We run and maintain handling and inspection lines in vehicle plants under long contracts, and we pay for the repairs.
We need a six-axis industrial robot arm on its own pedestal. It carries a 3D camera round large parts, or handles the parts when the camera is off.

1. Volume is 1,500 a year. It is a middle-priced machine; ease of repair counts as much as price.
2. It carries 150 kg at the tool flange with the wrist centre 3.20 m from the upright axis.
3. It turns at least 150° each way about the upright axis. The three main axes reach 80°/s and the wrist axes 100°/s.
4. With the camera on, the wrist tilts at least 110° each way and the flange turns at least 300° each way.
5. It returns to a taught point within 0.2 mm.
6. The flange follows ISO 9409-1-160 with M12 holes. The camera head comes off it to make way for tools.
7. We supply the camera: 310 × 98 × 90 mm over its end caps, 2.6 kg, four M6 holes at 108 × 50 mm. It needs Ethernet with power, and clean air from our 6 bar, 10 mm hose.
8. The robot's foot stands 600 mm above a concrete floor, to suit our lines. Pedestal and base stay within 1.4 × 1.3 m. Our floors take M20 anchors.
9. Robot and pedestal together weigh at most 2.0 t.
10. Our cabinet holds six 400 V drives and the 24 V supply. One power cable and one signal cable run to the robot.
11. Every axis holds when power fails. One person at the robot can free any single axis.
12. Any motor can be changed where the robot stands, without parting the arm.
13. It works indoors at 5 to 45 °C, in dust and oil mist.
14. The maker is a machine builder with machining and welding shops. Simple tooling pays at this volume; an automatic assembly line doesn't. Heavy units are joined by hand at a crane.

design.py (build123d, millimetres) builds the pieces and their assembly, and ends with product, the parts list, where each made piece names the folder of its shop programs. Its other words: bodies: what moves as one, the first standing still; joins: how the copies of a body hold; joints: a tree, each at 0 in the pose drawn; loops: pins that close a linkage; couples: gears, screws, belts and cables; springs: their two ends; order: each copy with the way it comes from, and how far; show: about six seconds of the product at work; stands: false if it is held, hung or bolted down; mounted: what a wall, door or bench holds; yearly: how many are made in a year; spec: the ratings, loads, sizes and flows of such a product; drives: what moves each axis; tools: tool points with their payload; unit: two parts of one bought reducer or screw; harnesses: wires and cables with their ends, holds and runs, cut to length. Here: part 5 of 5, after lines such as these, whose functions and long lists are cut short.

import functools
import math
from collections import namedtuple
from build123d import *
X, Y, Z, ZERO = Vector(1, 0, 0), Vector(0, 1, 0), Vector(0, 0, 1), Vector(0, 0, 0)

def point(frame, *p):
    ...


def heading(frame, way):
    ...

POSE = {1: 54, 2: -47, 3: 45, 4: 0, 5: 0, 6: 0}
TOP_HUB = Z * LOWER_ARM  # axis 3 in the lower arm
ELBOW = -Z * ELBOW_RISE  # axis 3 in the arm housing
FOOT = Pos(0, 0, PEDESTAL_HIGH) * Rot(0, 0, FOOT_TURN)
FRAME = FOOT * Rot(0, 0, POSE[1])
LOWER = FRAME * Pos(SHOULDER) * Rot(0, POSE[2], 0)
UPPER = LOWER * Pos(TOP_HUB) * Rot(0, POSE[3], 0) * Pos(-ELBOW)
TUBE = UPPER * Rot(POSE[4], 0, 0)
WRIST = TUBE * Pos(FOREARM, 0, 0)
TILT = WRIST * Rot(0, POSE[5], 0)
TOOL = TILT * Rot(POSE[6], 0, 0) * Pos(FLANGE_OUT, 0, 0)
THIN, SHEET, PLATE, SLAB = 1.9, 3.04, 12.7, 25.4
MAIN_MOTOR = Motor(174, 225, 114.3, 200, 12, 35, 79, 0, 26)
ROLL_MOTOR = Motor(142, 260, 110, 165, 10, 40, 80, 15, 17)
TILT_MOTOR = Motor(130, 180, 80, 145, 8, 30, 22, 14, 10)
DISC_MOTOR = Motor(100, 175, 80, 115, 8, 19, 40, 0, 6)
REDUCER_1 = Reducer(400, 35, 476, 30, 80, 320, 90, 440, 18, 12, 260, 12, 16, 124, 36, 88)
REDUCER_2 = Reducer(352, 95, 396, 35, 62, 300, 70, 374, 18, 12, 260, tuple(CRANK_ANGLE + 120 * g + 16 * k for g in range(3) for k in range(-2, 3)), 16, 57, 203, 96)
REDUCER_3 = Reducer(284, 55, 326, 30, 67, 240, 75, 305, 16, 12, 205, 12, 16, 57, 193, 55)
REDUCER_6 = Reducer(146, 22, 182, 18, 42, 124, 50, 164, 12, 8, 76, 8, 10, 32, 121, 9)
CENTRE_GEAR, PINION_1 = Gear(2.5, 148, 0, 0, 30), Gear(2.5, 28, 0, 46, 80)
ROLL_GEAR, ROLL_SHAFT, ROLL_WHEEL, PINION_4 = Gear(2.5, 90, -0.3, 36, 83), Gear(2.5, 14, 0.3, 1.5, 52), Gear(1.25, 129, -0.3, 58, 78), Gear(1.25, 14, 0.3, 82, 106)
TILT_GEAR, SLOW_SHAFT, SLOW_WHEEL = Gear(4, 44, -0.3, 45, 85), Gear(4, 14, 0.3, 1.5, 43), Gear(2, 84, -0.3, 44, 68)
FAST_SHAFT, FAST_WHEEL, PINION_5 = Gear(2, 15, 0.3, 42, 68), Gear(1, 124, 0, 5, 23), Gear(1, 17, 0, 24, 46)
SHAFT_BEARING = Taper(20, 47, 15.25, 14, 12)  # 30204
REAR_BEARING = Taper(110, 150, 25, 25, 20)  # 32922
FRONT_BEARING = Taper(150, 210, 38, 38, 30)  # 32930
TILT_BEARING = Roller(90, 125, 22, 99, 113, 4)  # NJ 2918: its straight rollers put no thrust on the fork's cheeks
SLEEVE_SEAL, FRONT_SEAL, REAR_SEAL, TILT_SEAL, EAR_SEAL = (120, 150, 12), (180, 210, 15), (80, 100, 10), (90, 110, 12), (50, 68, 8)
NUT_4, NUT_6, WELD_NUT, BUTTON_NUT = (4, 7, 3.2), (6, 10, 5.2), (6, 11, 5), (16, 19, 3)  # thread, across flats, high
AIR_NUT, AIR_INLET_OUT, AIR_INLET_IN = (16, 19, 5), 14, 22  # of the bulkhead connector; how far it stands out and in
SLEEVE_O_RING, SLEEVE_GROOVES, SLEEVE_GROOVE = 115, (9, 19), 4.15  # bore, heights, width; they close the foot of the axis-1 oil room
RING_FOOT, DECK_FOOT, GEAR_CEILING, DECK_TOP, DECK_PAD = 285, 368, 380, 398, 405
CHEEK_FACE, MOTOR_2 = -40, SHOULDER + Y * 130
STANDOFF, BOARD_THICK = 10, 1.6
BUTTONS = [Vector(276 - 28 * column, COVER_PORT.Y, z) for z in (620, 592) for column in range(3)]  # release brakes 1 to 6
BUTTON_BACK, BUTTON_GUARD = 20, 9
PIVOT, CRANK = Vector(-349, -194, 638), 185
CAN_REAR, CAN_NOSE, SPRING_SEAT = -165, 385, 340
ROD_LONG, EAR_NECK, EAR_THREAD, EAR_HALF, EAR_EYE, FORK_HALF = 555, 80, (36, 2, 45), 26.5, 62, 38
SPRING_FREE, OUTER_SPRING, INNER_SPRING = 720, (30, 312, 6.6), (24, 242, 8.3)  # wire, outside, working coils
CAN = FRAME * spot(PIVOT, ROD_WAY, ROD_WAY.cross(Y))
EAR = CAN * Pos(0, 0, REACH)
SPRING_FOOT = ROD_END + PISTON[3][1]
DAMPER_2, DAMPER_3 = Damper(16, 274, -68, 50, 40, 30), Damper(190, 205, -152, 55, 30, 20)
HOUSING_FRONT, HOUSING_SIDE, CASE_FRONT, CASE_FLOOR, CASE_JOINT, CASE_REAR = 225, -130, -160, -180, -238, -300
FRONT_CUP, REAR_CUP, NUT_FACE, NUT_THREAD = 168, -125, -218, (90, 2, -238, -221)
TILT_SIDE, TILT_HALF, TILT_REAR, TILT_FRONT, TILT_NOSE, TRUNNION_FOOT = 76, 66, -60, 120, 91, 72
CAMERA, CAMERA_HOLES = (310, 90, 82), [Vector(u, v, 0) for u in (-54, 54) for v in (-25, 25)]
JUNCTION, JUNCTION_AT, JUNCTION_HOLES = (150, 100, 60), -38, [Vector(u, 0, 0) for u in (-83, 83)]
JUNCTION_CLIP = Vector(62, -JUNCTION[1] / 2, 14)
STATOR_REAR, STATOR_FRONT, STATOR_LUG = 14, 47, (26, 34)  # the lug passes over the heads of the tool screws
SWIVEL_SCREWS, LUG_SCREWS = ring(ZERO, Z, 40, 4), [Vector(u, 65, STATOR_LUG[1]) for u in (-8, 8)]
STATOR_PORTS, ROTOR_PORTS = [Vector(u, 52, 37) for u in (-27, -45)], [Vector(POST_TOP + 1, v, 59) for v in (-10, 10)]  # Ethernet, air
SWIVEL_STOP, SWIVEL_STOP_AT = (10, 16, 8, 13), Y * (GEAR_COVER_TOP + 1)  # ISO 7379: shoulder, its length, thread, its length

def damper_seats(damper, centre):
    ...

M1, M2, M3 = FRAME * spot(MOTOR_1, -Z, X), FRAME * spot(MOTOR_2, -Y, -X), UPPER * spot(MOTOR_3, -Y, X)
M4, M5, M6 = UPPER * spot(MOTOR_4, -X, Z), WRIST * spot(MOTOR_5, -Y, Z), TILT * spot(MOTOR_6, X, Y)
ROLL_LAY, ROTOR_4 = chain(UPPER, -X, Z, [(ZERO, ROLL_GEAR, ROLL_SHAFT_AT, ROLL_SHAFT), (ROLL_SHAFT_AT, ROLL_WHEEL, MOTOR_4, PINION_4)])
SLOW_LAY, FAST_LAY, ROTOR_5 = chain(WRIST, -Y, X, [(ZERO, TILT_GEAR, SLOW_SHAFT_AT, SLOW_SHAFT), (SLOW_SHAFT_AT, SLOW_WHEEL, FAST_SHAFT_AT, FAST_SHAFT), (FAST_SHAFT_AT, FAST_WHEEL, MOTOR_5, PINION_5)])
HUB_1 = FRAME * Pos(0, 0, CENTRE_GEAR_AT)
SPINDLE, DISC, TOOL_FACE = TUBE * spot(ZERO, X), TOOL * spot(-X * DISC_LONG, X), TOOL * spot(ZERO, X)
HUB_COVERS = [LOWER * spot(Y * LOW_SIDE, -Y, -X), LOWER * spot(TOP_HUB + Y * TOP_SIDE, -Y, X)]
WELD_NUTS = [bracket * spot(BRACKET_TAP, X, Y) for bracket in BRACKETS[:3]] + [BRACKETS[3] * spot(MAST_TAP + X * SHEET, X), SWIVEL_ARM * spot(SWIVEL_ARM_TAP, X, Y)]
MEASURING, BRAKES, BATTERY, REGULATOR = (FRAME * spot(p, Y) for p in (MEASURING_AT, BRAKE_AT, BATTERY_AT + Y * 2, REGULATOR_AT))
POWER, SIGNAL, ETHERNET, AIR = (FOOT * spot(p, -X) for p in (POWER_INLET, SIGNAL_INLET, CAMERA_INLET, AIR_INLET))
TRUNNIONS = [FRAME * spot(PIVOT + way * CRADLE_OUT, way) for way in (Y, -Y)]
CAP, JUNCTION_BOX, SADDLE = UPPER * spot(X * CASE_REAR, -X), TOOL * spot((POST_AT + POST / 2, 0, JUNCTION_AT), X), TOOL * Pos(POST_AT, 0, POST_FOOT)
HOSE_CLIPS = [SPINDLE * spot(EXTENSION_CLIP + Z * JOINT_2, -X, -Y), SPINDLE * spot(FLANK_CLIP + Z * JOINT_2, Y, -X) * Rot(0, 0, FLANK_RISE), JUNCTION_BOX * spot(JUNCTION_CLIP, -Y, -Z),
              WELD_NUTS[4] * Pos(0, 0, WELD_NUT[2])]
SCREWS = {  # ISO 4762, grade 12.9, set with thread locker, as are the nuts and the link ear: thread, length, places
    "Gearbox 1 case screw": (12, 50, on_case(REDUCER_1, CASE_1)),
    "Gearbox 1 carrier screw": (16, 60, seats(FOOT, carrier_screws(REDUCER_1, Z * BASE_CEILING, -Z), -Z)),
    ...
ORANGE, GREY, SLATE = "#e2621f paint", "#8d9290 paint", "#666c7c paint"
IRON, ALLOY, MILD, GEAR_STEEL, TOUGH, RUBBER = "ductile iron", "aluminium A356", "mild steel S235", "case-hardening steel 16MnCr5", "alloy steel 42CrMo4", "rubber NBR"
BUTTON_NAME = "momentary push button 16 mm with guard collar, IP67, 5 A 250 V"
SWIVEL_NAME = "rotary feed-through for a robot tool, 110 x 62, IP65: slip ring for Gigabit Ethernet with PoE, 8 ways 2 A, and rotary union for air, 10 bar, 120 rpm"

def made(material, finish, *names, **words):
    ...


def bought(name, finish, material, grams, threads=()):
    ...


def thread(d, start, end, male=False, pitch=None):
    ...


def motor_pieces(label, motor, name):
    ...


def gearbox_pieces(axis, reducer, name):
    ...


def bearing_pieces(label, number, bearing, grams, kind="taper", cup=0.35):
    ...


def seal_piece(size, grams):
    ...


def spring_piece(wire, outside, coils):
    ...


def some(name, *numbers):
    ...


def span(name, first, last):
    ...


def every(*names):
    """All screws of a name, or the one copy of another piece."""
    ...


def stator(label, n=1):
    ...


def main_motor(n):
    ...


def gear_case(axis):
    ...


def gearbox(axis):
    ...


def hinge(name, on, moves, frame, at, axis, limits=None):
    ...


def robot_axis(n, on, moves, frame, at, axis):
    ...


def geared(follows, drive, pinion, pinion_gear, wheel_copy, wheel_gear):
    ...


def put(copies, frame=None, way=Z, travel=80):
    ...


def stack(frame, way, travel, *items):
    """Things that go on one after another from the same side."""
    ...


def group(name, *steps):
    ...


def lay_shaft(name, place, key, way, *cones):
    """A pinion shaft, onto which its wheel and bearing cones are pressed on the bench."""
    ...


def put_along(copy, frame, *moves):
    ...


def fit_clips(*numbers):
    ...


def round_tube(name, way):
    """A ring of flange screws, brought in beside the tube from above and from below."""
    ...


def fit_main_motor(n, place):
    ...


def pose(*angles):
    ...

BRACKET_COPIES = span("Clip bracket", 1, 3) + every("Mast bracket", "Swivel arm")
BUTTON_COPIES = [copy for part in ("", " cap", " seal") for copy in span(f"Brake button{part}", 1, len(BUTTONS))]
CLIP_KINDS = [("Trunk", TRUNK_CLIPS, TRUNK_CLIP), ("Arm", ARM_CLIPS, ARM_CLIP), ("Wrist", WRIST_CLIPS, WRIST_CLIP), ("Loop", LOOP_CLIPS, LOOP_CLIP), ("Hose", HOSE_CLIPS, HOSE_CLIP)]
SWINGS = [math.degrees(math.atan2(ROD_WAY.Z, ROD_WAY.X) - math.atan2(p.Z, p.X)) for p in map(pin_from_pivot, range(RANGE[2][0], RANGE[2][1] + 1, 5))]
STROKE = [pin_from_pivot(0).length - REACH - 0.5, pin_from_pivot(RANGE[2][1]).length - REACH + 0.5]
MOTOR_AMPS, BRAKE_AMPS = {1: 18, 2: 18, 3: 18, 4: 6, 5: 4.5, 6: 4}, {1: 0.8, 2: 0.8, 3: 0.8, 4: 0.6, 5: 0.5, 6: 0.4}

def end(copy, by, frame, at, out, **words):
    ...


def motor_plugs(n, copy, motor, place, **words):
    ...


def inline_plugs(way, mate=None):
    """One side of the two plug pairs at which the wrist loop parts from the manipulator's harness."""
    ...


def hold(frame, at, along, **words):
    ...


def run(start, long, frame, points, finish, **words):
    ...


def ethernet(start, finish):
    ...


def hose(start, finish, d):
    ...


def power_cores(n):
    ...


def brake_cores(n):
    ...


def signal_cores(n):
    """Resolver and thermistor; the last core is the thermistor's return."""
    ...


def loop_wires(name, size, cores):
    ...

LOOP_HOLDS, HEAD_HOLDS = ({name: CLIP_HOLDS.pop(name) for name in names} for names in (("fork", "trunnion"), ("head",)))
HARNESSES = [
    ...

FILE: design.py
    # Fine-stranded single wires cross axis 5: they are clipped to both links and bend in a flat loop over the trunnion. They are plugged before it goes on.
    {"name": "Wrist loop", "after": "@tilt housing",
     "ends": {**inline_plugs(X), **motor_plugs(6, "Motor 6 case-1", DISC_MOTOR, M6)},
     "holds": {**LOOP_HOLDS, "bore fan": hold(TILT, (-2, 92, -6), Y)},
     "runs": [
         run("motor joint", 80, WRIST, [(-218, 114, -4)], "fork"),
         run("resolver joint", 90, WRIST, [(-218, 114, -14)], "fork"),
         run("fork", 228, WRIST, [(-130, 128, 0), (-70, 142, 38), (-10, 138, 14)], "trunnion"),
         run("trunnion", 126, TILT, [(58, 127, 1), (62, 126, -16), (45, 126, -22), (20, 125, -16), (4, 116, -11)], "bore fan", dressed=True),
         run("bore fan", 36, TILT, [], "motor 6"),
         run("bore fan", 34, TILT, [], "resolver 6")],
     "wires": loop_wires("motor", "0.75 mm2 flex 600 V", power_cores(6)) + loop_wires("resolver", "AWG24 PTFE flex 600 V", signal_cores(6) + brake_cores(6))},
    {"name": "Button leads", "after": "Board gasket-1",
     "ends": {**{f"button {n}": end(f"Brake button-{n}", "JST XH 2", FRAME, at - Y * BUTTON_BACK, -Y, row=heading(FRAME, X), keyed="by the length of its branch") for n, at in enumerate(BUTTONS, 1)},
              "board": {"board": "Brake board-1", "ref": "J3"}},
     "holds": {"fan": hold(FRAME, (272, 165, 562), (0.3, 0, -1))},
     "runs": [*[run(f"button {n}", long, FRAME, [], "fan") for n, long in enumerate((80, 85, 100, 50, 60, 80), 1)], run("fan", 190, FRAME, [(292, 185, 515), (290, 190, 470), (276, 160, 478)], "board", cover="sleeve")],
     "wires": [[net, f"button {n}.{k}", f"board.{2 * n - 2 + k}", f"AWG22 {colour}", amps] for n, amps in BRAKE_AMPS.items() for k, net, colour in ((1, "+24V", "red"), (2, f"BRAKE{n}", "white"))]},
    {"name": "Battery lead", "after": "Battery screw-1",
     "ends": {"battery": end("Battery-1", "lead", BATTERY, (10, -18, 10), -Y), "board": {"board": "Measuring board-1", "ref": "J4"}},
     "runs": [run("battery", 120, FRAME, [(148, 128, 520), (158, 146, 548)], "board", cover="twisted")],
     "wires": [["BATTERY", "battery.1", "board.1", "AWG24 red", 0.01], ["GND", "battery.2", "board.2", "AWG24 black", 0.01]]},
    # These lines turn with the camera head.
    {"name": "Head leads", "after": "Clip screw-15",
     "ends": {"ethernet": end("Swivel rotor-1", "M12 8", TOOL_FACE, ROTOR_PORTS[0], X), "air": end("Swivel rotor-1", "fitting", TOOL_FACE, ROTOR_PORTS[1], X),
              "camera": end("Junction box-1", "M12 8", JUNCTION_BOX, (-50, -JUNCTION[1] / 2, 42), -Y, exit=heading(TOOL, Z)), "purge": end("Junction box-1", "fitting", JUNCTION_BOX, (-JUNCTION[0] / 2, -5, 30), -X)},
     "holds": {**HEAD_HOLDS, "fan": hold(TOOL, (106, 60, 85), (0.15, 0.15, -1))},
     "runs": [run("ethernet", 130, TOOL, [(65, 16, 125), (85, 38, 136), (102, 56, 115)], "fan"),
              run("air", 185, TOOL, [(60, -8, 105), (80, 22, 138), (102, 54, 118)], "fan"),
              run("fan", 62, TOOL, [], "head", cover="blue conduit 14"),
              run("head", 110, TOOL, [], "camera"),
              run("head", 250, TOOL, [(92, 62, -100), (100, 35, -150)], "purge")],
     "cables": [ethernet("ethernet", "camera"), hose("air", "purge", 6)]},
    {"name": "Camera lead",
     "ends": {"box": end("Junction box-1", "M12 8", JUNCTION_BOX, (-JUNCTION[0] / 2, 30, 48), -X), "camera": end("Camera-1", "M12 8", SADDLE, (80, -30, -SHEET), Z)},
     "runs": [run("box", 57, TOOL, [], "camera")],
     "cables": [ethernet("box", "camera")]},
    {"name": "Camera hose",
     "ends": {"box": end("Junction box-1", "fitting", JUNCTION_BOX, (-JUNCTION[0] / 2, -30, 48), -X), "camera": end("Camera-1", "fitting", SADDLE, (80, 30, -SHEET), Z)},
     "runs": [run("box", 137, TOOL, [], "camera")],
     "cables": [hose("box", "camera", 6)]},
    # The supply hose stays on the pedestal and the base: the air rises to the frame through axis 1, as a hose hung from the frame can't follow its travel
    {"name": "Air supply", "after": "Base bolt-7",
     "ends": {"inlet": end("Air inlet-1", "fitting", AIR, ZERO, Z), "mains": {"by": "open", "at": point(FOOT, -520, 100, -280), "out": heading(FOOT, Y)}},
     "holds": {"sleeve": hold(FOOT, (-430, 275, 128), (0.6, 1, 0))},  # a sleeve guards it as far as the hood's mouth
     "runs": [run("inlet", 340, FOOT, [(-560, 126, 128), (-590, 175, 128), (-555, 222, 128), (-480, 232, 128)], "sleeve", cover="blue sleeve"),
              run("sleeve", 1250, FOOT, [(-365, 385, 120), (-320, 510, 60), (-300, 570, -70), (-344, 550, -200), (-500, 490, -280), (-530, 300, -300)], "mains")],
     "cables": [hose("mains", "inlet", 10)]},
]


product = {
    "name": "Six-axis industrial robot arm, 150 kg, 3.20 m",
    "yearly": 1500,
    "pieces": {
        **made(IRON, ORANGE, "Lower arm", inside="#2a2422 paint"),
        **made(IRON, ORANGE, "Roll spindle", threads=[thread(NUT_THREAD[0], Z * NUT_THREAD[2], Z * NUT_THREAD[3], True, NUT_THREAD[1])]),
        **made(IRON, ORANGE, "Link ear", threads=[thread(EAR_THREAD[0], -Z * (EAR_NECK + 5), -Z * (EAR_NECK + EAR_THREAD[2]), True, EAR_THREAD[1])]),
        **made(IRON, ORANGE, "Base", "Frame", "Arm housing", "Arm tube", "Arm extension", "Wrist fork", "Balancer housing", "Rod guide"),
        **made(IRON, "#26302c paint", "Tilt housing"),
        **made(IRON, "cast iron", "Piston"),
        **made(ALLOY, ORANGE, "Main motor cover", "Roll motor cover", "Gear case cover", "Wrist cable cover", "Wrist gear cover", "Tilt cover"),
        **made(MILD, SLATE, "Sole plate", "Leg", "Fin", "Gusset"),
        **made(MILD, GREY, "Top plate", "Hood lid", "Hood wall", "Hood panel", "Cable guard", "Camera saddle"),
        **made(MILD, "#4c4e48 paint", "Tool plate", "Camera post"),
        **made(MILD, ORANGE, "Board cover", "Rear plate", "Port cover", "Shoulder cover", "Elbow cover"),
        **made(MILD, "zinc steel", "Bottom cover", "Connector plate", "Clip bracket", "Mast bracket"),
        **made(GEAR_STEEL, "ground steel", "Centre gear", "Pinion 1", "Roll gear", "Roll pinion shaft", "Roll wheel", "Pinion 4", "Tilt gear", "Slow pinion shaft", "Slow wheel", "Fast pinion shaft", "Fast wheel", "Pinion 5"),
        **made(TOUGH, "blackened steel", "Guide sleeve", "Stop pin", "Pinion washer", "Ear cover", "Ear spacer", "Ear shaft", "Cable trunnion", "Centring ring", "Turning disc", "Eccentric sleeve"),
        **made(TOUGH, ORANGE, "Trunnion pin"),
        **made(TOUGH, "chrome", "Piston rod", threads=[thread(EAR_THREAD[0], Z * ROD_LONG, Z * (ROD_LONG - EAR_THREAD[2] - 4), pitch=EAR_THREAD[1])]),
        **made("acetal (POM)", "black plastic", "Cable sleeve"),
        **made("ABS", "#3a3a3c plastic", "Cable cap"),
        **made(RUBBER, "black rubber", "Board gasket", "Wrist gasket", "Main motor gasket", "Roll motor gasket", "Tilt gasket"),  # drawn as cut; their screws squeeze them by a fifth
        **made("FR4", "green plastic", "Measuring board", "Brake board"),
        **made(MILD, "#4c4e48 paint", "Swivel arm"),
        **made(MILD, "#e8b91c paint", "Warning sign"),
        **motor_pieces("Main motor", MAIN_MOTOR, "AC servo motor 400 V 5.5 kW, 35 Nm, 18 A, 3300 rpm at most, with resolver, thermistor and 24 V brake"),
        **motor_pieces("Motor 4", ROLL_MOTOR, "AC servo motor 400 V 3 kW, 22 Nm, 6 A, 1800 rpm at most, with resolver, thermistor and 24 V brake"),
        **motor_pieces("Motor 5", TILT_MOTOR, "AC servo motor 400 V 2.2 kW, 10 Nm, 4.5 A, 3000 rpm at most, with resolver, thermistor and 24 V brake"),
        **motor_pieces("Motor 6", DISC_MOTOR, "AC servo motor 400 V 1.6 kW, 6 Nm, 4 A, 4000 rpm at most, with resolver, thermistor and 24 V brake"),
        **gearbox_pieces(1, REDUCER_1, "hollow cycloidal reducer, 36 to 1, 4900 Nm"),
        **gearbox_pieces(2, REDUCER_2, "cycloidal reducer, 203 to 1, 7000 Nm"),
        **gearbox_pieces(3, REDUCER_3, "cycloidal reducer, 193 to 1, 5000 Nm"),
        **gearbox_pieces(6, REDUCER_6, "cycloidal reducer, 121 to 1, 600 Nm"),
        **bearing_pieces("Front bearing", 32930, FRONT_BEARING, 3900),
        **bearing_pieces("Rear bearing", 32922, REAR_BEARING, 1250),
        **bearing_pieces("Tilt bearing", "NJ 2918", TILT_BEARING, 830, "cylindrical", 0.7),
        **bearing_pieces("Shaft bearing", 30204, SHAFT_BEARING, 125),
        **{f"Ear bearing {part} ring": bought("spherical roller bearing 22308, 40 x 90 x 33", "ground steel", "bearing steel 100Cr6", 520) for part in ("inner", "outer")},
        "Sleeve seal": seal_piece(SLEEVE_SEAL, 130), "Front seal": seal_piece(FRONT_SEAL, 220), "Rear seal": seal_piece(REAR_SEAL, 55), "Tilt seal": seal_piece(TILT_SEAL, 70), "Ear seal": seal_piece(EAR_SEAL, 28),
        "Outer spring": spring_piece(*OUTER_SPRING), "Inner spring": spring_piece(*INNER_SPRING),
        "Tilt gear cap": bought("sealing end cap 90 x 10, nbr on a steel cup", "black rubber", RUBBER, 60),
        "Shaft shim": bought("shim ring 37 x 47 x 0.5", "steel", "steel", 2.5), "Tilt shim": bought("shim ring 90 x 110 x 0.5", "steel", "steel", 12),
        "Spindle shim": bought("shim ring 110 x 126 x 2", "steel", "steel", 45),

        "Sleeve O-ring": {"bought": f"ORING {SLEEVE_O_RING}x3", "material": RUBBER, "finish": "black rubber"},
        "Earth bar": bought("brass earth terminal bar, 7 ways to 6 mm2", "brass", "brass", 55),
        "Brake button": bought(BUTTON_NAME, "nickel", "brass", 16, [thread(BUTTON_NUT[0], ZERO, -Z * 14, True, 1)]), "Brake button cap": bought(BUTTON_NAME, "black plastic", "plastic", 1),
        "Brake button seal": bought(BUTTON_NAME, "black rubber", RUBBER, 0.1),
        "Button nut": bought("panel nut M16x1", "nickel", "brass", 3, [thread(BUTTON_NUT[0], ZERO, Z * BUTTON_NUT[2], pitch=1)]),
        "Weld nut": bought("hexagon weld nut DIN929 M6", "steel", "steel", 3, [thread(6, ZERO, Z * WELD_NUT[2])]), "Nut M6": {"bought": "ISO4032 M6"}, "Nut M4": {"bought": "ISO4032 M4"},
        "Rod bush": bought("wrapped composite bush 60 x 65 x 40", "bronze", "steel, bronze and PTFE", 150),
        "Trunnion bush": bought("wrapped composite bush 50 x 55 x 20", "bronze", "steel, bronze and PTFE", 63),
        "Lock nut": bought("self-locking bearing nut KM18, M90x2", "blackened steel", "steel", 560, [thread(90, ZERO, Z * 16, pitch=2)]),
        "Spindle key": bought("parallel key DIN6885 A 28 x 16 x 56, steel C45", "steel", "steel C45", 175),
        "Wheel key": bought("parallel key DIN6885 A 8 x 7 x 25, steel C45", "steel", "steel C45", 10),
        "Slow wheel key": bought("parallel key DIN6885 A 12 x 8 x 22, steel C45", "steel", "steel C45", 15),
        "Oil plug": bought("screw plug DIN908 M20x1.5 with sealing ring", "zinc steel", "steel", 45, [thread(20, ZERO, -Z * 14, True, 1.5)]),
        "Wrist oil plug": bought("screw plug DIN908 M10x1 with sealing ring", "zinc steel", "steel", 7, [thread(10, ZERO, -Z * 8, True, 1)]),
        "Shoulder damper": bought("rubber stop buffer 40 x 30 with M8 stud", ORANGE, "rubber", 75, [thread(8, ZERO, -Z * 20, True)]),
        "Elbow damper": bought("rubber stop buffer 30 x 20 with M8 stud", ORANGE, "rubber", 35, [thread(8, ZERO, -Z * 20, True)]),
        "Standoff": bought("brass spacer bolt M3 x 10, male-female", "brass", "brass", 2, [thread(3, ZERO, -Z * 6, True), thread(3, Z * STANDOFF, Z * 3)]),
        **{f"{name} clip": bought(f"cushioned steel cable clip {d} mm for M6", "zinc steel", "steel", d * 0.7) for name, _, d in CLIP_KINDS},
        "Grommet": bought("rubber grommet 32 for a 40 hole", "black rubber", "rubber", 6),
        "Hub grommet": bought("split rubber grommet 32 for a 40 hole in 3 mm sheet", "black rubber", "rubber", 7),
        "Wrist grommet": bought("split sealing grommet for six cables, IP67, for a 40 hole in 4 mm plate", "black rubber", "rubber", 13),  # its six holes are drawn as one
        "Entry grommet": bought("split rubber grommet 23 for a 56 hole in a 17 mm wall", "black rubber", "rubber", 60),
        "Sealing washer": bought("bonded seal washer 4 x 7 x 1, nbr in a steel ring", "black rubber", RUBBER, 0.2),
        "Blanking grommet": bought("closed rubber grommet for a 20 hole", "black rubber", "rubber", 3),
        "Power inlet": bought("heavy-duty modular panel connector 24 B, 500 V, 9 pins 40 A, 20 pins 16 A and earth", "grey paint", "aluminium", 320),
        "Signal inlet": bought("M23 flange connector, 12 pins, 160 V 8 A", "nickel", "brass", 70),
        "Camera inlet": bought("Ethernet panel socket M12 X-coded, M16x1.5", "nickel", "brass", 25, [thread(16, ZERO, -Z * 10, True, 1.5)]),
        "Air inlet": bought("reducing push-in bulkhead union M16x1, 10 to 6 mm tube, 10 bar", "nickel", "brass", 38, [thread(AIR_NUT[0], ZERO, -Z * 16, True, 1)]),
        "Air inlet nut": bought("bulkhead nut M16x1, 5 high", "nickel", "brass", 5, [thread(AIR_NUT[0], ZERO, Z * AIR_NUT[2], pitch=1)]),
        "Battery": bought("lithium backup battery pack 3.6 V 7.2 Ah, fused, with lead", "black plastic", "plastic", 70),
        "Air regulator": bought("compressed-air filter regulator, 5 micron, with shut-off valve, G1/4", "dark grey paint", "aluminium", 540),
        "Camera": bought("3D structured-light camera, 25 W, power over Ethernet", "#3c403c paint", "aluminium", 2600, [thread(6, p, p - Z * 12) for p in CAMERA_HOLES]),
        "Junction box": bought("junction box 150 x 100 x 60, IP66", "#a8a49c paint", "aluminium", 700, [thread(6, JUNCTION_CLIP, JUNCTION_CLIP + Y * 12)]),
        "Swivel stator": bought(SWIVEL_NAME, "#4c4e48 paint", "aluminium", 650, [thread(5, p, p - Z * (STATOR_LUG[1] - STATOR_LUG[0])) for p in LUG_SCREWS]),
        "Swivel rotor": bought(SWIVEL_NAME, "blackened steel", "steel", 850),
        "Swivel stop": bought("shoulder screw 10 x 16, M8, ISO 7379, 12.9", "blackened steel", "alloy steel 12.9", 24, [thread(SWIVEL_STOP[2], ZERO, -Z * SWIVEL_STOP[3], True)]),  # set with thread locker
        "Dowel": {"bought": "ISO2338 8x20"}, "Tool dowel": {"bought": "ISO2338 12x24"},
        "Base bolt": {"bought": "ISO4017 M24x100"}, "Base washer": {"bought": "ISO7089 M24"}, "Sleeve washer": bought("large washer 6.4 x 18 x 1.6", "zinc steel", "steel", 3),
        **{name: {"bought": f"ISO4762 M{d}x{long}", "finish": "blackened steel"} for name, (d, long, _) in SCREWS.items()},
        "Rear plate screw": bought("socket head screw M10x30 with a pin in the socket, 10.9", "blackened steel", "alloy steel 10.9", 29, [thread(10, ZERO, -Z * 30, True)]),
    },
    "bodies": {
        "base": every("Base"),
        "frame": every("Frame", "Sleeve seal", "Stop pin", "Stop pin screw", "Gearbox 1 case screw", "Gearbox 2 case screw", "Measuring board", "Brake board", "Board screw", "Battery", "Battery screw", "Board gasket", "Board cover",
                       "Board cover screw", "Entry grommet", "Blanking grommet", "Air regulator", "Regulator screw", "Cable guard", "Grommet", "Guard screw", "Trunnion screw")
        + gear_case(1) + gear_case(2) + main_motor(1) + main_motor(2) + span("Standoff", 1, 8) + span("Oil plug", 2, 4) + some("Trunnion pin", 1, 2) + ["Trunk clip-2", "Arm clip-1", "Arm clip-5", "Mast bracket-1"] + some("Bracket screw", 7, 8) + some("Clip screw", 2, 3, 7)
        + ["Weld nut-4"] + some("Nut M4", 1, 2) + some("Sealing washer", 1, 2) + BUTTON_COPIES + span("Button nut", 1, 6),
        "centre gear": every("Gearbox 1 input", "Centre gear", "Centre gear screw"),
        "rotor 1": every("Main motor rotor", "Pinion 1", "Pinion washer", "Pinion screw"),
        "rotor 2": ["Main motor rotor-2", "Gearbox 2 input-1", "Input gear screw-1"],
        "lower arm": every("Lower arm", "Gearbox 2 carrier", "Gearbox 2 O-ring", "Gearbox 2 carrier screw", "Gearbox 3 carrier", "Gearbox 3 O-ring", "Gearbox 3 carrier screw", "Ear shaft", "Ear shaft screw",
                           "Ear bearing inner ring", "Shoulder cover", "Elbow cover", "Hub cover screw")
        + every("Ear spacer") + some("Shoulder damper", 1, 2) + some("Elbow damper", 1, 2) + some("Clip bracket", 1, 2) + span("Bracket screw", 1, 4) + some("Arm clip", 2, 3) + some("Clip screw", 4, 5)
        + some("Weld nut", 1, 2) + span("Nut M6", 1, 4) + some("Hub grommet", 1, 2),
        "balancer": every("Balancer housing", "Rear plate", "Rear plate screw", "Port cover", "Port cover screw", "Warning sign", "Sign screw", "Rod guide", "Guide screw", "Outer spring", "Inner spring") + some("Rod bush", 1, 2) + some("Trunnion bush", 1, 2),
        "balancer rod": every("Piston rod", "Piston", "Piston screw", "Link ear", "Ear bearing outer ring", "Ear cover", "Ear cover screw") + some("Ear seal", 1, 2),
        "arm housing": every("Arm housing", "Gearbox 3 case screw", "Gear case cover", "Gear case screw", "Cable cap", "Cap screw", "Front bearing cup", "Rear bearing cup", "Front seal", "Rear seal", "Motor 4 O-ring",
                             "Motor 4 screw", "Roll motor cover", "Roll motor gasket")
        + gear_case(3) + main_motor(3) + stator("Motor 4") + span("Motor cover screw", 13, 16) + some("Shaft bearing cup", 1, 2) + some("Dowel", 1, 2) + span("Oil plug", 5, 8) + ["Clip bracket-3", "Arm clip-4"]
        + some("Bracket screw", 5, 6) + some("Wrist clip", 1, 2) + some("Clip screw", 6, 8, 9) + ["Weld nut-3", "Shaft shim-1"] + some("Eccentric sleeve", 1, 2),
        "rotor 3": ["Main motor rotor-3", "Gearbox 3 input-1", "Input gear screw-2"],
        "rotor 4": every("Motor 4 rotor", "Pinion 4"),
        "roll lay shaft": every("Roll pinion shaft", "Roll wheel", "Wheel key") + some("Shaft bearing cone", 1, 2),
        "forearm": every("Roll spindle", "Front bearing cone", "Rear bearing cone", "Spindle key", "Roll gear", "Lock nut", "Arm tube", "Tube screw", "Arm extension", "Extension screw", "Centring ring", "Wrist fork", "Wrist screw",
                         "Wrist gasket", "Wrist cable cover", "Cable cover screw", "Wrist gear cover", "Gear cover screw", "Motor 5 O-ring", "Motor 5 screw")
        + stator("Motor 5") + span("Shaft bearing cup", 3, 6) + some("Tilt bearing cup", 1, 2) + some("Tilt seal", 1, 2) + some("Dowel", 3, 4) + some("Wrist oil plug", 1, 2) + ["Wrist clip-3"]
        + some("Hose clip", 1, 2) + some("Clip screw", 10, 11, 13, 14) + some("Shaft shim", 2, 3) + span("Eccentric sleeve", 3, 6) + span("Dowel", 6, 8) + every("Spindle shim", "Wrist grommet", "Loop clip", "Swivel stop"),
        "rotor 5": every("Motor 5 rotor", "Pinion 5"),
        "fast lay shaft": every("Fast pinion shaft", "Fast wheel") + ["Wheel key-2"] + some("Shaft bearing cone", 5, 6),
        "slow lay shaft": every("Slow pinion shaft", "Slow wheel", "Slow wheel key") + some("Shaft bearing cone", 3, 4),
        "tilt housing": every("Tilt housing", "Tilt gear", "Tilt gear screw", "Cable trunnion", "Cable trunnion screw", "Tilt cover", "Tilt cover screw", "Motor 6 O-ring", "Motor 6 screw", "Gearbox 6 case screw")
        + stator("Motor 6") + gear_case(6) + some("Tilt bearing cone", 1, 2) + ["Dowel-5", "Wrist oil plug-3", "Loop clip-2", "Clip screw-12"] + every("Tilt gasket", "Tilt gear cap", "Tilt shim")
        + every("Swivel stator", "Swivel arm", "Swivel arm screw") + ["Weld nut-5", "Hose clip-4", "Clip screw-16"],
        "rotor 6": every("Motor 6 rotor", "Gearbox 6 input", "Gearbox 6 input screw"),
        "flange": every("Turning disc", "Gearbox 6 carrier", "Gearbox 6 O-ring", "Disc screw", "Tool dowel", "Tool plate", "Tool screw", "Camera post", "Camera saddle", "Camera", "Camera screw", "Junction box", "Junction box screw")
        + every("Swivel rotor", "Swivel screw") + ["Hose clip-3", "Clip screw-15"],
    },
    "joins": [
        # MAG fillet welds
        *[[f"Leg-{n}", other, "weld"] for n in range(1, 5) for other in (f"Sole plate-{n}", "Top plate-1")],
        *[[f"Fin-{n}", other, "weld"] for n in range(1, 9) for other in (f"Leg-{(n + 1) // 2}", f"Sole plate-{(n + 1) // 2}", "Top plate-1")],
        *[[f"Gusset-{n}", other, "weld"] for n in range(1, 9) for other in (f"Leg-{(n + 1) // 2}", f"Sole plate-{(n + 1) // 2}")],
        ["Hood wall-1", "Hood lid-1", "weld"], ["Hood panel-1", "Hood lid-1", "weld"], ["Hood panel-1", "Hood wall-1", "weld"], ["Camera saddle-1", "Camera post-1", "weld"],
        *[[f"Weld nut-{n}", bracket, "weld"] for n, bracket in enumerate(BRACKET_COPIES, 1)],  # projection welds
        # Lip seals, bushes and dowels are drawn without the oversize that they are sold with
        # Pinions 4 and 5 go cold into warmed shaft ends, so that no force goes through the motors' bearings
        *[[copy, seat, "press"] for seat, copies in {
            "Frame-1": ["Sleeve seal-1"],
            "Rod guide-1": some("Rod bush", 1, 2),
            "Balancer housing-1": some("Trunnion bush", 1, 2),
            "Link ear-1": ["Ear bearing outer ring-1", "Ear seal-1"],
            "Ear cover-1": ["Ear seal-2"],
            "Arm housing-1": every("Front bearing cup", "Rear bearing cup", "Front seal", "Eccentric sleeve") + some("Dowel", 1, 2),
            "Gear case cover-1": ["Rear seal-1", "Eccentric sleeve-2"],
            **{f"Eccentric sleeve-{n}": [f"Shaft bearing cup-{n}"] for n in range(1, 7)},
            "Roll spindle-1": every("Front bearing cone", "Rear bearing cone", "Roll gear") + ["Dowel-6"],
            "Arm tube-1": ["Dowel-7"],
            "Arm extension-1": ["Dowel-8"],
            "Roll pinion shaft-1": ["Roll wheel-1"] + some("Shaft bearing cone", 1, 2),
            "Slow pinion shaft-1": ["Slow wheel-1"] + some("Shaft bearing cone", 3, 4),
            "Fast pinion shaft-1": ["Fast wheel-1"] + some("Shaft bearing cone", 5, 6),
            "Motor 4 rotor-1": ["Pinion 4-1"],
            "Motor 5 rotor-1": ["Pinion 5-1"],
            "Wrist fork-1": some("Tilt bearing cup", 1, 2) + some("Tilt seal", 1, 2) + some("Eccentric sleeve", 3, 5) + some("Dowel", 3, 4),
            "Wrist gear cover-1": some("Eccentric sleeve", 4, 6),
            "Tilt gear-1": ["Tilt bearing cone-1", "Dowel-5", "Tilt gear cap-1"],
            "Cable trunnion-1": ["Tilt bearing cone-2"],
            "Turning disc-1": ["Tool dowel-1"]}.items() for copy in copies],
    ],
    "joints": [
        robot_axis(1, "base", "frame", FRAME, Z * RING_FOOT, Z),
        robot_axis(2, "frame", "lower arm", LOWER, Y * CHEEK_FACE, Y),
        robot_axis(3, "lower arm", "arm housing", UPPER, ELBOW + Y * HOUSING_SIDE, Y),
        robot_axis(4, "arm housing", "forearm", TUBE, ZERO, X),
        robot_axis(5, "forearm", "tilt housing", TILT, ZERO, Y),  # the bare wrist's range; with the camera hanging toward the fork the controller stops at 80 degrees
        robot_axis(6, "tilt housing", "flange", TILT, X * TILT_FRONT, X),
        hinge("centre gear", "frame", "centre gear", HUB_1, ZERO, -Z),
        hinge("motor 1", "frame", "rotor 1", M1, ZERO, Z),
        hinge("motor 2", "frame", "rotor 2", M2, ZERO, Z),
        hinge("motor 3", "arm housing", "rotor 3", M3, ZERO, Z),
        hinge("roll lay shaft", "arm housing", "roll lay shaft", ROLL_LAY, ZERO, -Z),
        hinge("motor 4", "arm housing", "rotor 4", M4, ZERO, -Z),
        hinge("slow lay shaft", "forearm", "slow lay shaft", SLOW_LAY, ZERO, -Z),
        hinge("fast lay shaft", "forearm", "fast lay shaft", FAST_LAY, ZERO, -Z),
        hinge("motor 5", "forearm", "rotor 5", M5, ZERO, -Z),
        hinge("motor 6", "tilt housing", "rotor 6", M6, ZERO, Z),
        hinge("balancer swing", "frame", "balancer", FRAME, PIVOT, Y, [min(SWINGS) - 0.2, max(SWINGS) + 0.2]),
        {"name": "balancer stroke", "type": "slide", "on": "balancer", "moves": "balancer rod", "at": point(CAN, Z * CAN_NOSE), "axis": heading(CAN, Z), "range": STROKE},
    ],
    "loops": [{"between": ["balancer rod", "lower arm"], "at": EAR.position, "axis": heading(LOWER, Y)}],
    "couples": [
        {"follows": "centre gear", "drive": "axis 1", "ratio": REDUCER_1.ratio, "between": ["Gearbox 1 input-1", "Gearbox 1 carrier-1"], "unit": True},
        *[{"follows": f"motor {n}", "drive": f"axis {n}", "ratio": way * reducer.ratio, "between": [f"Gearbox {n} input-1", f"Gearbox {n} carrier-1"], "unit": True} for n, reducer, way in ((2, REDUCER_2, -1), (3, REDUCER_3, -1), (6, REDUCER_6, 1))],
        geared("motor 1", "centre gear", "Pinion 1-1", PINION_1, "Centre gear-1", CENTRE_GEAR),
        geared("roll lay shaft", "axis 4", "Roll pinion shaft-1", ROLL_SHAFT, "Roll gear-1", ROLL_GEAR),
        geared("motor 4", "roll lay shaft", "Pinion 4-1", PINION_4, "Roll wheel-1", ROLL_WHEEL),
        geared("slow lay shaft", "axis 5", "Slow pinion shaft-1", SLOW_SHAFT, "Tilt gear-1", TILT_GEAR),
        geared("fast lay shaft", "slow lay shaft", "Fast pinion shaft-1", FAST_SHAFT, "Slow wheel-1", SLOW_WHEEL),
        geared("motor 5", "fast lay shaft", "Pinion 5-1", PINION_5, "Fast wheel-1", FAST_WHEEL),
    ],
    # The two springs give 92 N/mm: 23 kN with the lower arm upright, 41 kN and 7.4 kNm at 85 degrees.
    # Of the 12.8 kNm that weight and payload ask of axis 2 they leave 5.9 at most to its drive.
    "springs": [{"copy": f"{name} spring-1", "from": ["balancer rod", point(CAN, Z * SPRING_FOOT)], "to": ["balancer", point(CAN, Z * SPRING_SEAT)]} for name in ("Outer", "Inner")],
    # Ratios 190, 203, 193, 59.2, 128.4 and 121. Rated is the lesser of the gearbox's rating and motor x ratio x efficiency (0.85 cycloidal, 0.98 a spur stage).
    "drives": [{"joint": f"axis {n}", "by": [f"{label} stator-{k}", f"{label} rotor-{k}"], "rated": rated, "peak": peak, "speed": speed, "brake": True} for n, label, k, rated, peak, speed in (
        (1, "Main motor", 1, 4900, 11400, 100), (2, "Main motor", 2, 6000, 17000, 90), (3, "Main motor", 3, 5000, 12250, 90),
        (4, "Motor 4", 1, 1250, 2800, 170), (5, "Motor 5", 1, 1200, 2800, 120), (6, "Motor 6", 1, 600, 1500, 190))],
    "tools": [{"on": "Turning disc-1", "at": TOOL.position, "payload_kg": 150}],
    "harnesses": HARNESSES,
    # Flange sealant closes the metal joints of the oil rooms (reducer cases, the two gear covers) and the rim of the centring ring; it and the oil are not drawn
    "order": [
        put(span("Sole plate", 1, 4)),
        *stack(FOOT, Z, 600, span("Leg", 1, 4), span("Fin", 1, 8), span("Gusset", 1, 8), "Top plate"),
        group("gearbox 1", put(gearbox(1) + every("Gearbox 1 input")), *stack(FRAME, Z, 60, "Centre gear", "Centre gear screw")),
        group("motor 1", put(stator("Main motor", 1) + ["Main motor rotor-1"]), *stack(M1, Z, 100, "Main motor O-ring-1", "Pinion 1", "Pinion washer", "Pinion screw")),
        *[group(f"motor {n}", put(stator("Main motor", n) + [f"Main motor rotor-{n}"]), *stack(m, Z, 100, f"Main motor O-ring-{n}", f"Gearbox {n} input", f"Input gear screw-{n - 1}")) for n, m in ((2, M2), (3, M3))],
        *[group(f"motor {n}", put(stator(f"Motor {n}") + every(f"Motor {n} rotor")), *stack(m, Z, 90, f"Motor {n} O-ring", *parts))
          for n, m, parts in ((4, M4, ["Pinion 4"]), (5, M5, ["Pinion 5"]), (6, M6, ["Gearbox 6 input", "Gearbox 6 input screw"]))],
        lay_shaft("Roll", ROLL_LAY, "Wheel key-1", Z, 2), lay_shaft("Slow", SLOW_LAY, "Slow wheel key", Z, 3, 4), lay_shaft("Fast", FAST_LAY, "Wheel key-2", -Z, 5),
        group("cable sleeve", put("Cable sleeve"), *stack(FOOT, Z, 260, "Sleeve O-ring-1", "Sleeve O-ring-2")),
        group("gear case cover", put("Gear case cover"), *stack(UPPER, X, 80, "Shaft shim-1", "Eccentric sleeve-2", "Shaft bearing cup-2"), *stack(UPPER, -X, 30, "Rear seal", some("Oil plug", 7, 8))),
        group("roll spindle", put("Roll spindle"), put("Dowel-6", UPPER, X, 30)),
        # shaft bearing cones 1 and 6 meet their journals warm, so that no press force goes through rollers
        group("upper arm", put("Arm housing"), *stack(UPPER, X, 560, "Front bearing cup", "Front bearing cone", "Front seal", "@roll spindle"),
              *stack(UPPER, -X, 200, "Rear bearing cup", "Rear bearing cone", "Spindle shim"), put_along("Spindle key-1", SPINDLE, X * 12, -Z * 200),
              *stack(UPPER, -X, 200, "Eccentric sleeve-1", "Shaft bearing cup-1", "Shaft bearing cone-1", "Roll gear", "Lock nut", "@roll lay shaft", some("Dowel", 1, 2), "@gear case cover", "Gear case screw"),
              *stack(UPPER, X, 300, "@motor 4", "Motor 4 screw", "Roll motor gasket", "Roll motor cover", span("Motor cover screw", 13, 16)), put("Arm tube", UPPER, X, 30), *round_tube("Tube screw", X),
              *stack(UPPER, -Y, 100, gearbox(3), "Gearbox 3 case screw", "Gearbox 3 O-ring"), put(some("Oil plug", 5, 6), UPPER, Y, 30)),
        group("tilt housing", put("Tilt housing"), *stack(TILT, X, 60, gearbox(6), "Gearbox 6 case screw", "Gearbox 6 O-ring", "Turning disc", "Disc screw"),
              *stack(TILT, -X, 220, "@motor 6", "Motor 6 screw", "Tilt gasket", "Tilt cover", "Tilt cover screw"), put("Wrist oil plug-3", TILT, Z, 30)),
        group("tilt gear", put("Tilt gear"), *stack(TILT, Y, 60, "Tilt bearing cone-1", "Dowel-5")),
        group("cable trunnion", put("Cable trunnion"), *stack(TILT, -Y, 60, "Tilt shim", "Tilt bearing cone-2")),
        group("wrist gear cover", put("Wrist gear cover"), *stack(WRIST, Y, 100, some("Shaft shim", 2, 3), some("Eccentric sleeve", 4, 6), some("Shaft bearing cup", 4, 6)), put(some("Wrist oil plug", 1, 2), WRIST, -Y, 20)),
        group("wrist", put("Wrist fork"), *stack(WRIST, -Y, 60, "Tilt seal-1", "Tilt bearing cup-1", some("Eccentric sleeve", 3, 5), some("Shaft bearing cup", 3, 5), some("Dowel", 3, 4)), *stack(WRIST, Y, 60, "Tilt seal-2", "Tilt bearing cup-2"),
              put(["@tilt housing"], WRIST, X, 240), *stack(WRIST, Y, 80, "@cable trunnion", "Cable trunnion screw"), *fit_clips(11, 12),
              *stack(WRIST, -Y, 110, "@tilt gear", "Tilt gear screw", "Tilt gear cap", "@fast lay shaft", "@slow lay shaft", "Shaft bearing cone-6", "@wrist gear cover", "Gear cover screw"),
              *stack(WRIST, Y, 270, "@motor 5", "Motor 5 screw")),
        group("link ear", put("Link ear"), *stack(EAR, Y, 60, every("Ear bearing outer ring", "Ear bearing inner ring"), "Ear cover", "Ear cover screw", "Ear seal-2"), *stack(EAR, -Y, 40, "Ear seal-1", "Ear spacer-1")),
        group("piston", put("Piston rod"), *stack(CAN, -Z, 60, "Piston", "Piston screw")),
        group("rod guide", put("Rod guide"), put("Rod bush-1", CAN, -Z, 50), put("Rod bush-2", CAN, Z, 50)),
        # a press holds the piston against the springs until the rear plate is on; the service press, screwed to that plate's port, holds the rod drawn out until the ear shaft is in
        group("balancer", put("Balancer housing"), put("Trunnion bush-1", CAN, Y, 30), put("Trunnion bush-2", CAN, -Y, 30), *stack(CAN, Z, 130, "@rod guide", "Guide screw"),
              *stack(CAN, -Z, 700, "Outer spring", "Inner spring", "@piston"), *stack(CAN, -Z, 50, "Rear plate", "Rear plate screw", "Warning sign", "Sign screw"), put(["@link ear"], CAN, Z, 60)),
        group("connector plate", put("Connector plate"), *stack(FOOT, -X, 40, every("Power inlet", "Signal inlet", "Camera inlet", "Air inlet"), "Inlet screw"), put(span("Nut M4", 3, 10) + every("Air inlet nut"), FOOT, X, 30)),
        *[group(f"bracket {n}", put(bracket), put(f"Weld nut-{n}", nut, Z, 10)) for n, (bracket, nut) in enumerate(zip(BRACKET_COPIES, WELD_NUTS), 1)],
        *[group(cover.lower(), put(cover), *stack(LOWER, -Y, 50, f"Hub grommet-{n}", f"@bracket {n}", some("Bracket screw", 2 * n - 1, 2 * n)), put(some("Nut M6", 2 * n - 1, 2 * n), LOWER, Y, 20))
          for n, cover in enumerate(("Shoulder cover", "Elbow cover"), 1)],
        group("board cover", put("Board cover"), *stack(FRAME, Y, 60, "Blanking grommet", "Air regulator", "Regulator screw", BUTTON_COPIES),
              *stack(FRAME, -Y, 25, some("Sealing washer", 1, 2), some("Nut M4", 1, 2), span("Button nut", 1, 6))),
        group("cable guard", put("Cable guard"), put("Grommet", FRAME, Y, 20)),
        group("hood", put("Hood lid"), *stack(FOOT, -Z, 200, "Hood wall", "Hood panel")),
        group("swivel", put(every("Swivel stator", "Swivel rotor")), *stack(TOOL, X, 320, "@bracket 5", "Swivel arm screw")),
        group("camera head", put("Camera post"), *stack(TOOL, -Z, 60, "Camera saddle", "Camera"), put("Camera screw", TOOL, Z, 25), *stack(TOOL, -X, 280, "@swivel", "Tool plate", "Swivel screw"),
              *stack(TOOL, X, 70, "Junction box", "Junction box screw"), *stack(HOSE_CLIPS[2], Z, 25, "Hose clip-3", "Clip screw-15")),
        group("robot", put("Frame"), *stack(FRAME, -Z, 130, "Sleeve seal", "@gearbox 1", "Gearbox 1 case screw", "Stop pin"), put("Stop pin screw", FRAME, X, 50),
              *stack(FOOT, -Z, 280, "Gearbox 1 O-ring", "Base", "Gearbox 1 carrier screw", "@cable sleeve", span("Sleeve washer", 1, 4), "Sleeve screw", "Oil plug-1", "Earth bar", "Earth screw"),
              put("Oil plug-2", FRAME, Z, 40), *stack(FRAME, -X, 30, "Entry grommet", "@bracket 4", some("Bracket screw", 7, 8)),
              *stack(FRAME, -Y, 200, gearbox(2), "Gearbox 2 case screw", "Gearbox 2 O-ring", "Lower arm", "Gearbox 2 carrier screw"), put(some("Oil plug", 3, 4), FRAME, Y, 60),
              *[put(f"{name} damper-{n}", LOWER * seat, Z, 30) for name, damper, hub in (("Shoulder", DAMPER_2, ZERO), ("Elbow", DAMPER_3, TOP_HUB)) for n, seat in enumerate(damper_seats(damper, hub), 1)],
              put(["@upper arm"], LOWER, Y, 100), put("Gearbox 3 carrier screw", LOWER, -Y, 180),
              *stack(TUBE, X, 30, "Dowel-7", "Arm extension"), *round_tube("Extension screw", -X), *stack(TUBE, X, 30, "Dowel-8", "Centring ring", "@wrist"), *round_tube("Wrist screw", -X),
              put(["@balancer"], CAN, -Z, 750), *[step for n, t in enumerate(TRUNNIONS) for step in stack(t, Z, 80, f"Trunnion pin-{n + 1}", span("Trunnion screw", 4 * n + 1, 4 * n + 4))],
              *stack(LOWER, -Y, 200, "Ear shaft", "Ear shaft screw"), *stack(CAN, -Z, 30, "Port cover", "Port cover screw"), *fit_main_motor(1, M1), *fit_main_motor(2, M2), *fit_main_motor(3, M3),
              *stack(FRAME, Y, 130, span("Standoff", 1, 8), every("Measuring board", "Brake board", "Battery"), every("Board screw", "Battery screw")),
              *stack(FOOT, -X, 50, "@connector plate", "Connector plate screw"),
              *stack(UPPER, -X, 50, "@bracket 3", some("Bracket screw", 5, 6)), *fit_clips(1, 2, 3, 6, 7, 8, 9, 13, 14, 10),
              # the harness is drawn through the open hubs; their slotted covers and split grommets slide on over it
              *[put_along(f"@{name} cover", cover, Z * 14, -X * 200) for name, cover in zip(("shoulder", "elbow"), HUB_COVERS)], put("Hub cover screw", LOWER, -Y, 50), *fit_clips(4, 5),
              put_along("Wrist grommet-1", WRIST, X * 30, -Y * 60, X * 115, Y * 220),
              put(["@cable guard"], FRAME, Y, 170), put("Guard screw", FRAME, Z, 25), *stack(FRAME, Y, 30, "Board gasket", "@board cover", "Board cover screw"), *stack(UPPER, -X, 110, "Cable cap", "Cap screw"),
              *stack(WRIST, Y, 70, "Wrist gasket", "Wrist cable cover", "Cable cover screw"), *stack(FOOT, -Z, 30, "Bottom cover", "Bottom cover screw")),
        *stack(FOOT, Z, 60, some("Guide sleeve", 1, 2), "@robot"), *stack(FOOT, Z, 110, *[some(name, n, n + 1) for name in ("Base washer", "Base bolt") for n in (1, 3, 5, 7)]),
        *stack(FOOT, Z, 180, "@hood", "Hood screw"), *stack(TOOL, X, 260, "Tool dowel", "@camera head", span("Tool screw", 1, 2)), put(span("Tool screw", 3, 4), TOOL, X, 60),
        put("Swivel stop", WRIST, -Y, 40), *fit_clips(16),
    ],
    "show": [
        {"move": pose(-20, 25, 5, 0, -30, 0), "seconds": 1.6},
        {"move": pose(-120, 35, -10, 0, -25, 20), "seconds": 1.6},
        {"move": pose(-60, 5, -25, 90, 45, -150), "seconds": 1.5},
        {"move": pose(*POSE.values()), "seconds": 1.8},
    ],
    "stands": False,
    "mounted": span("Sole plate", 1, 4),  # on sixteen M20 floor anchors
    "spec": {"grams": 1620000},  # 1,280 kg of robot, and an estimated 340 kg of pedestal, hood and camera head
}
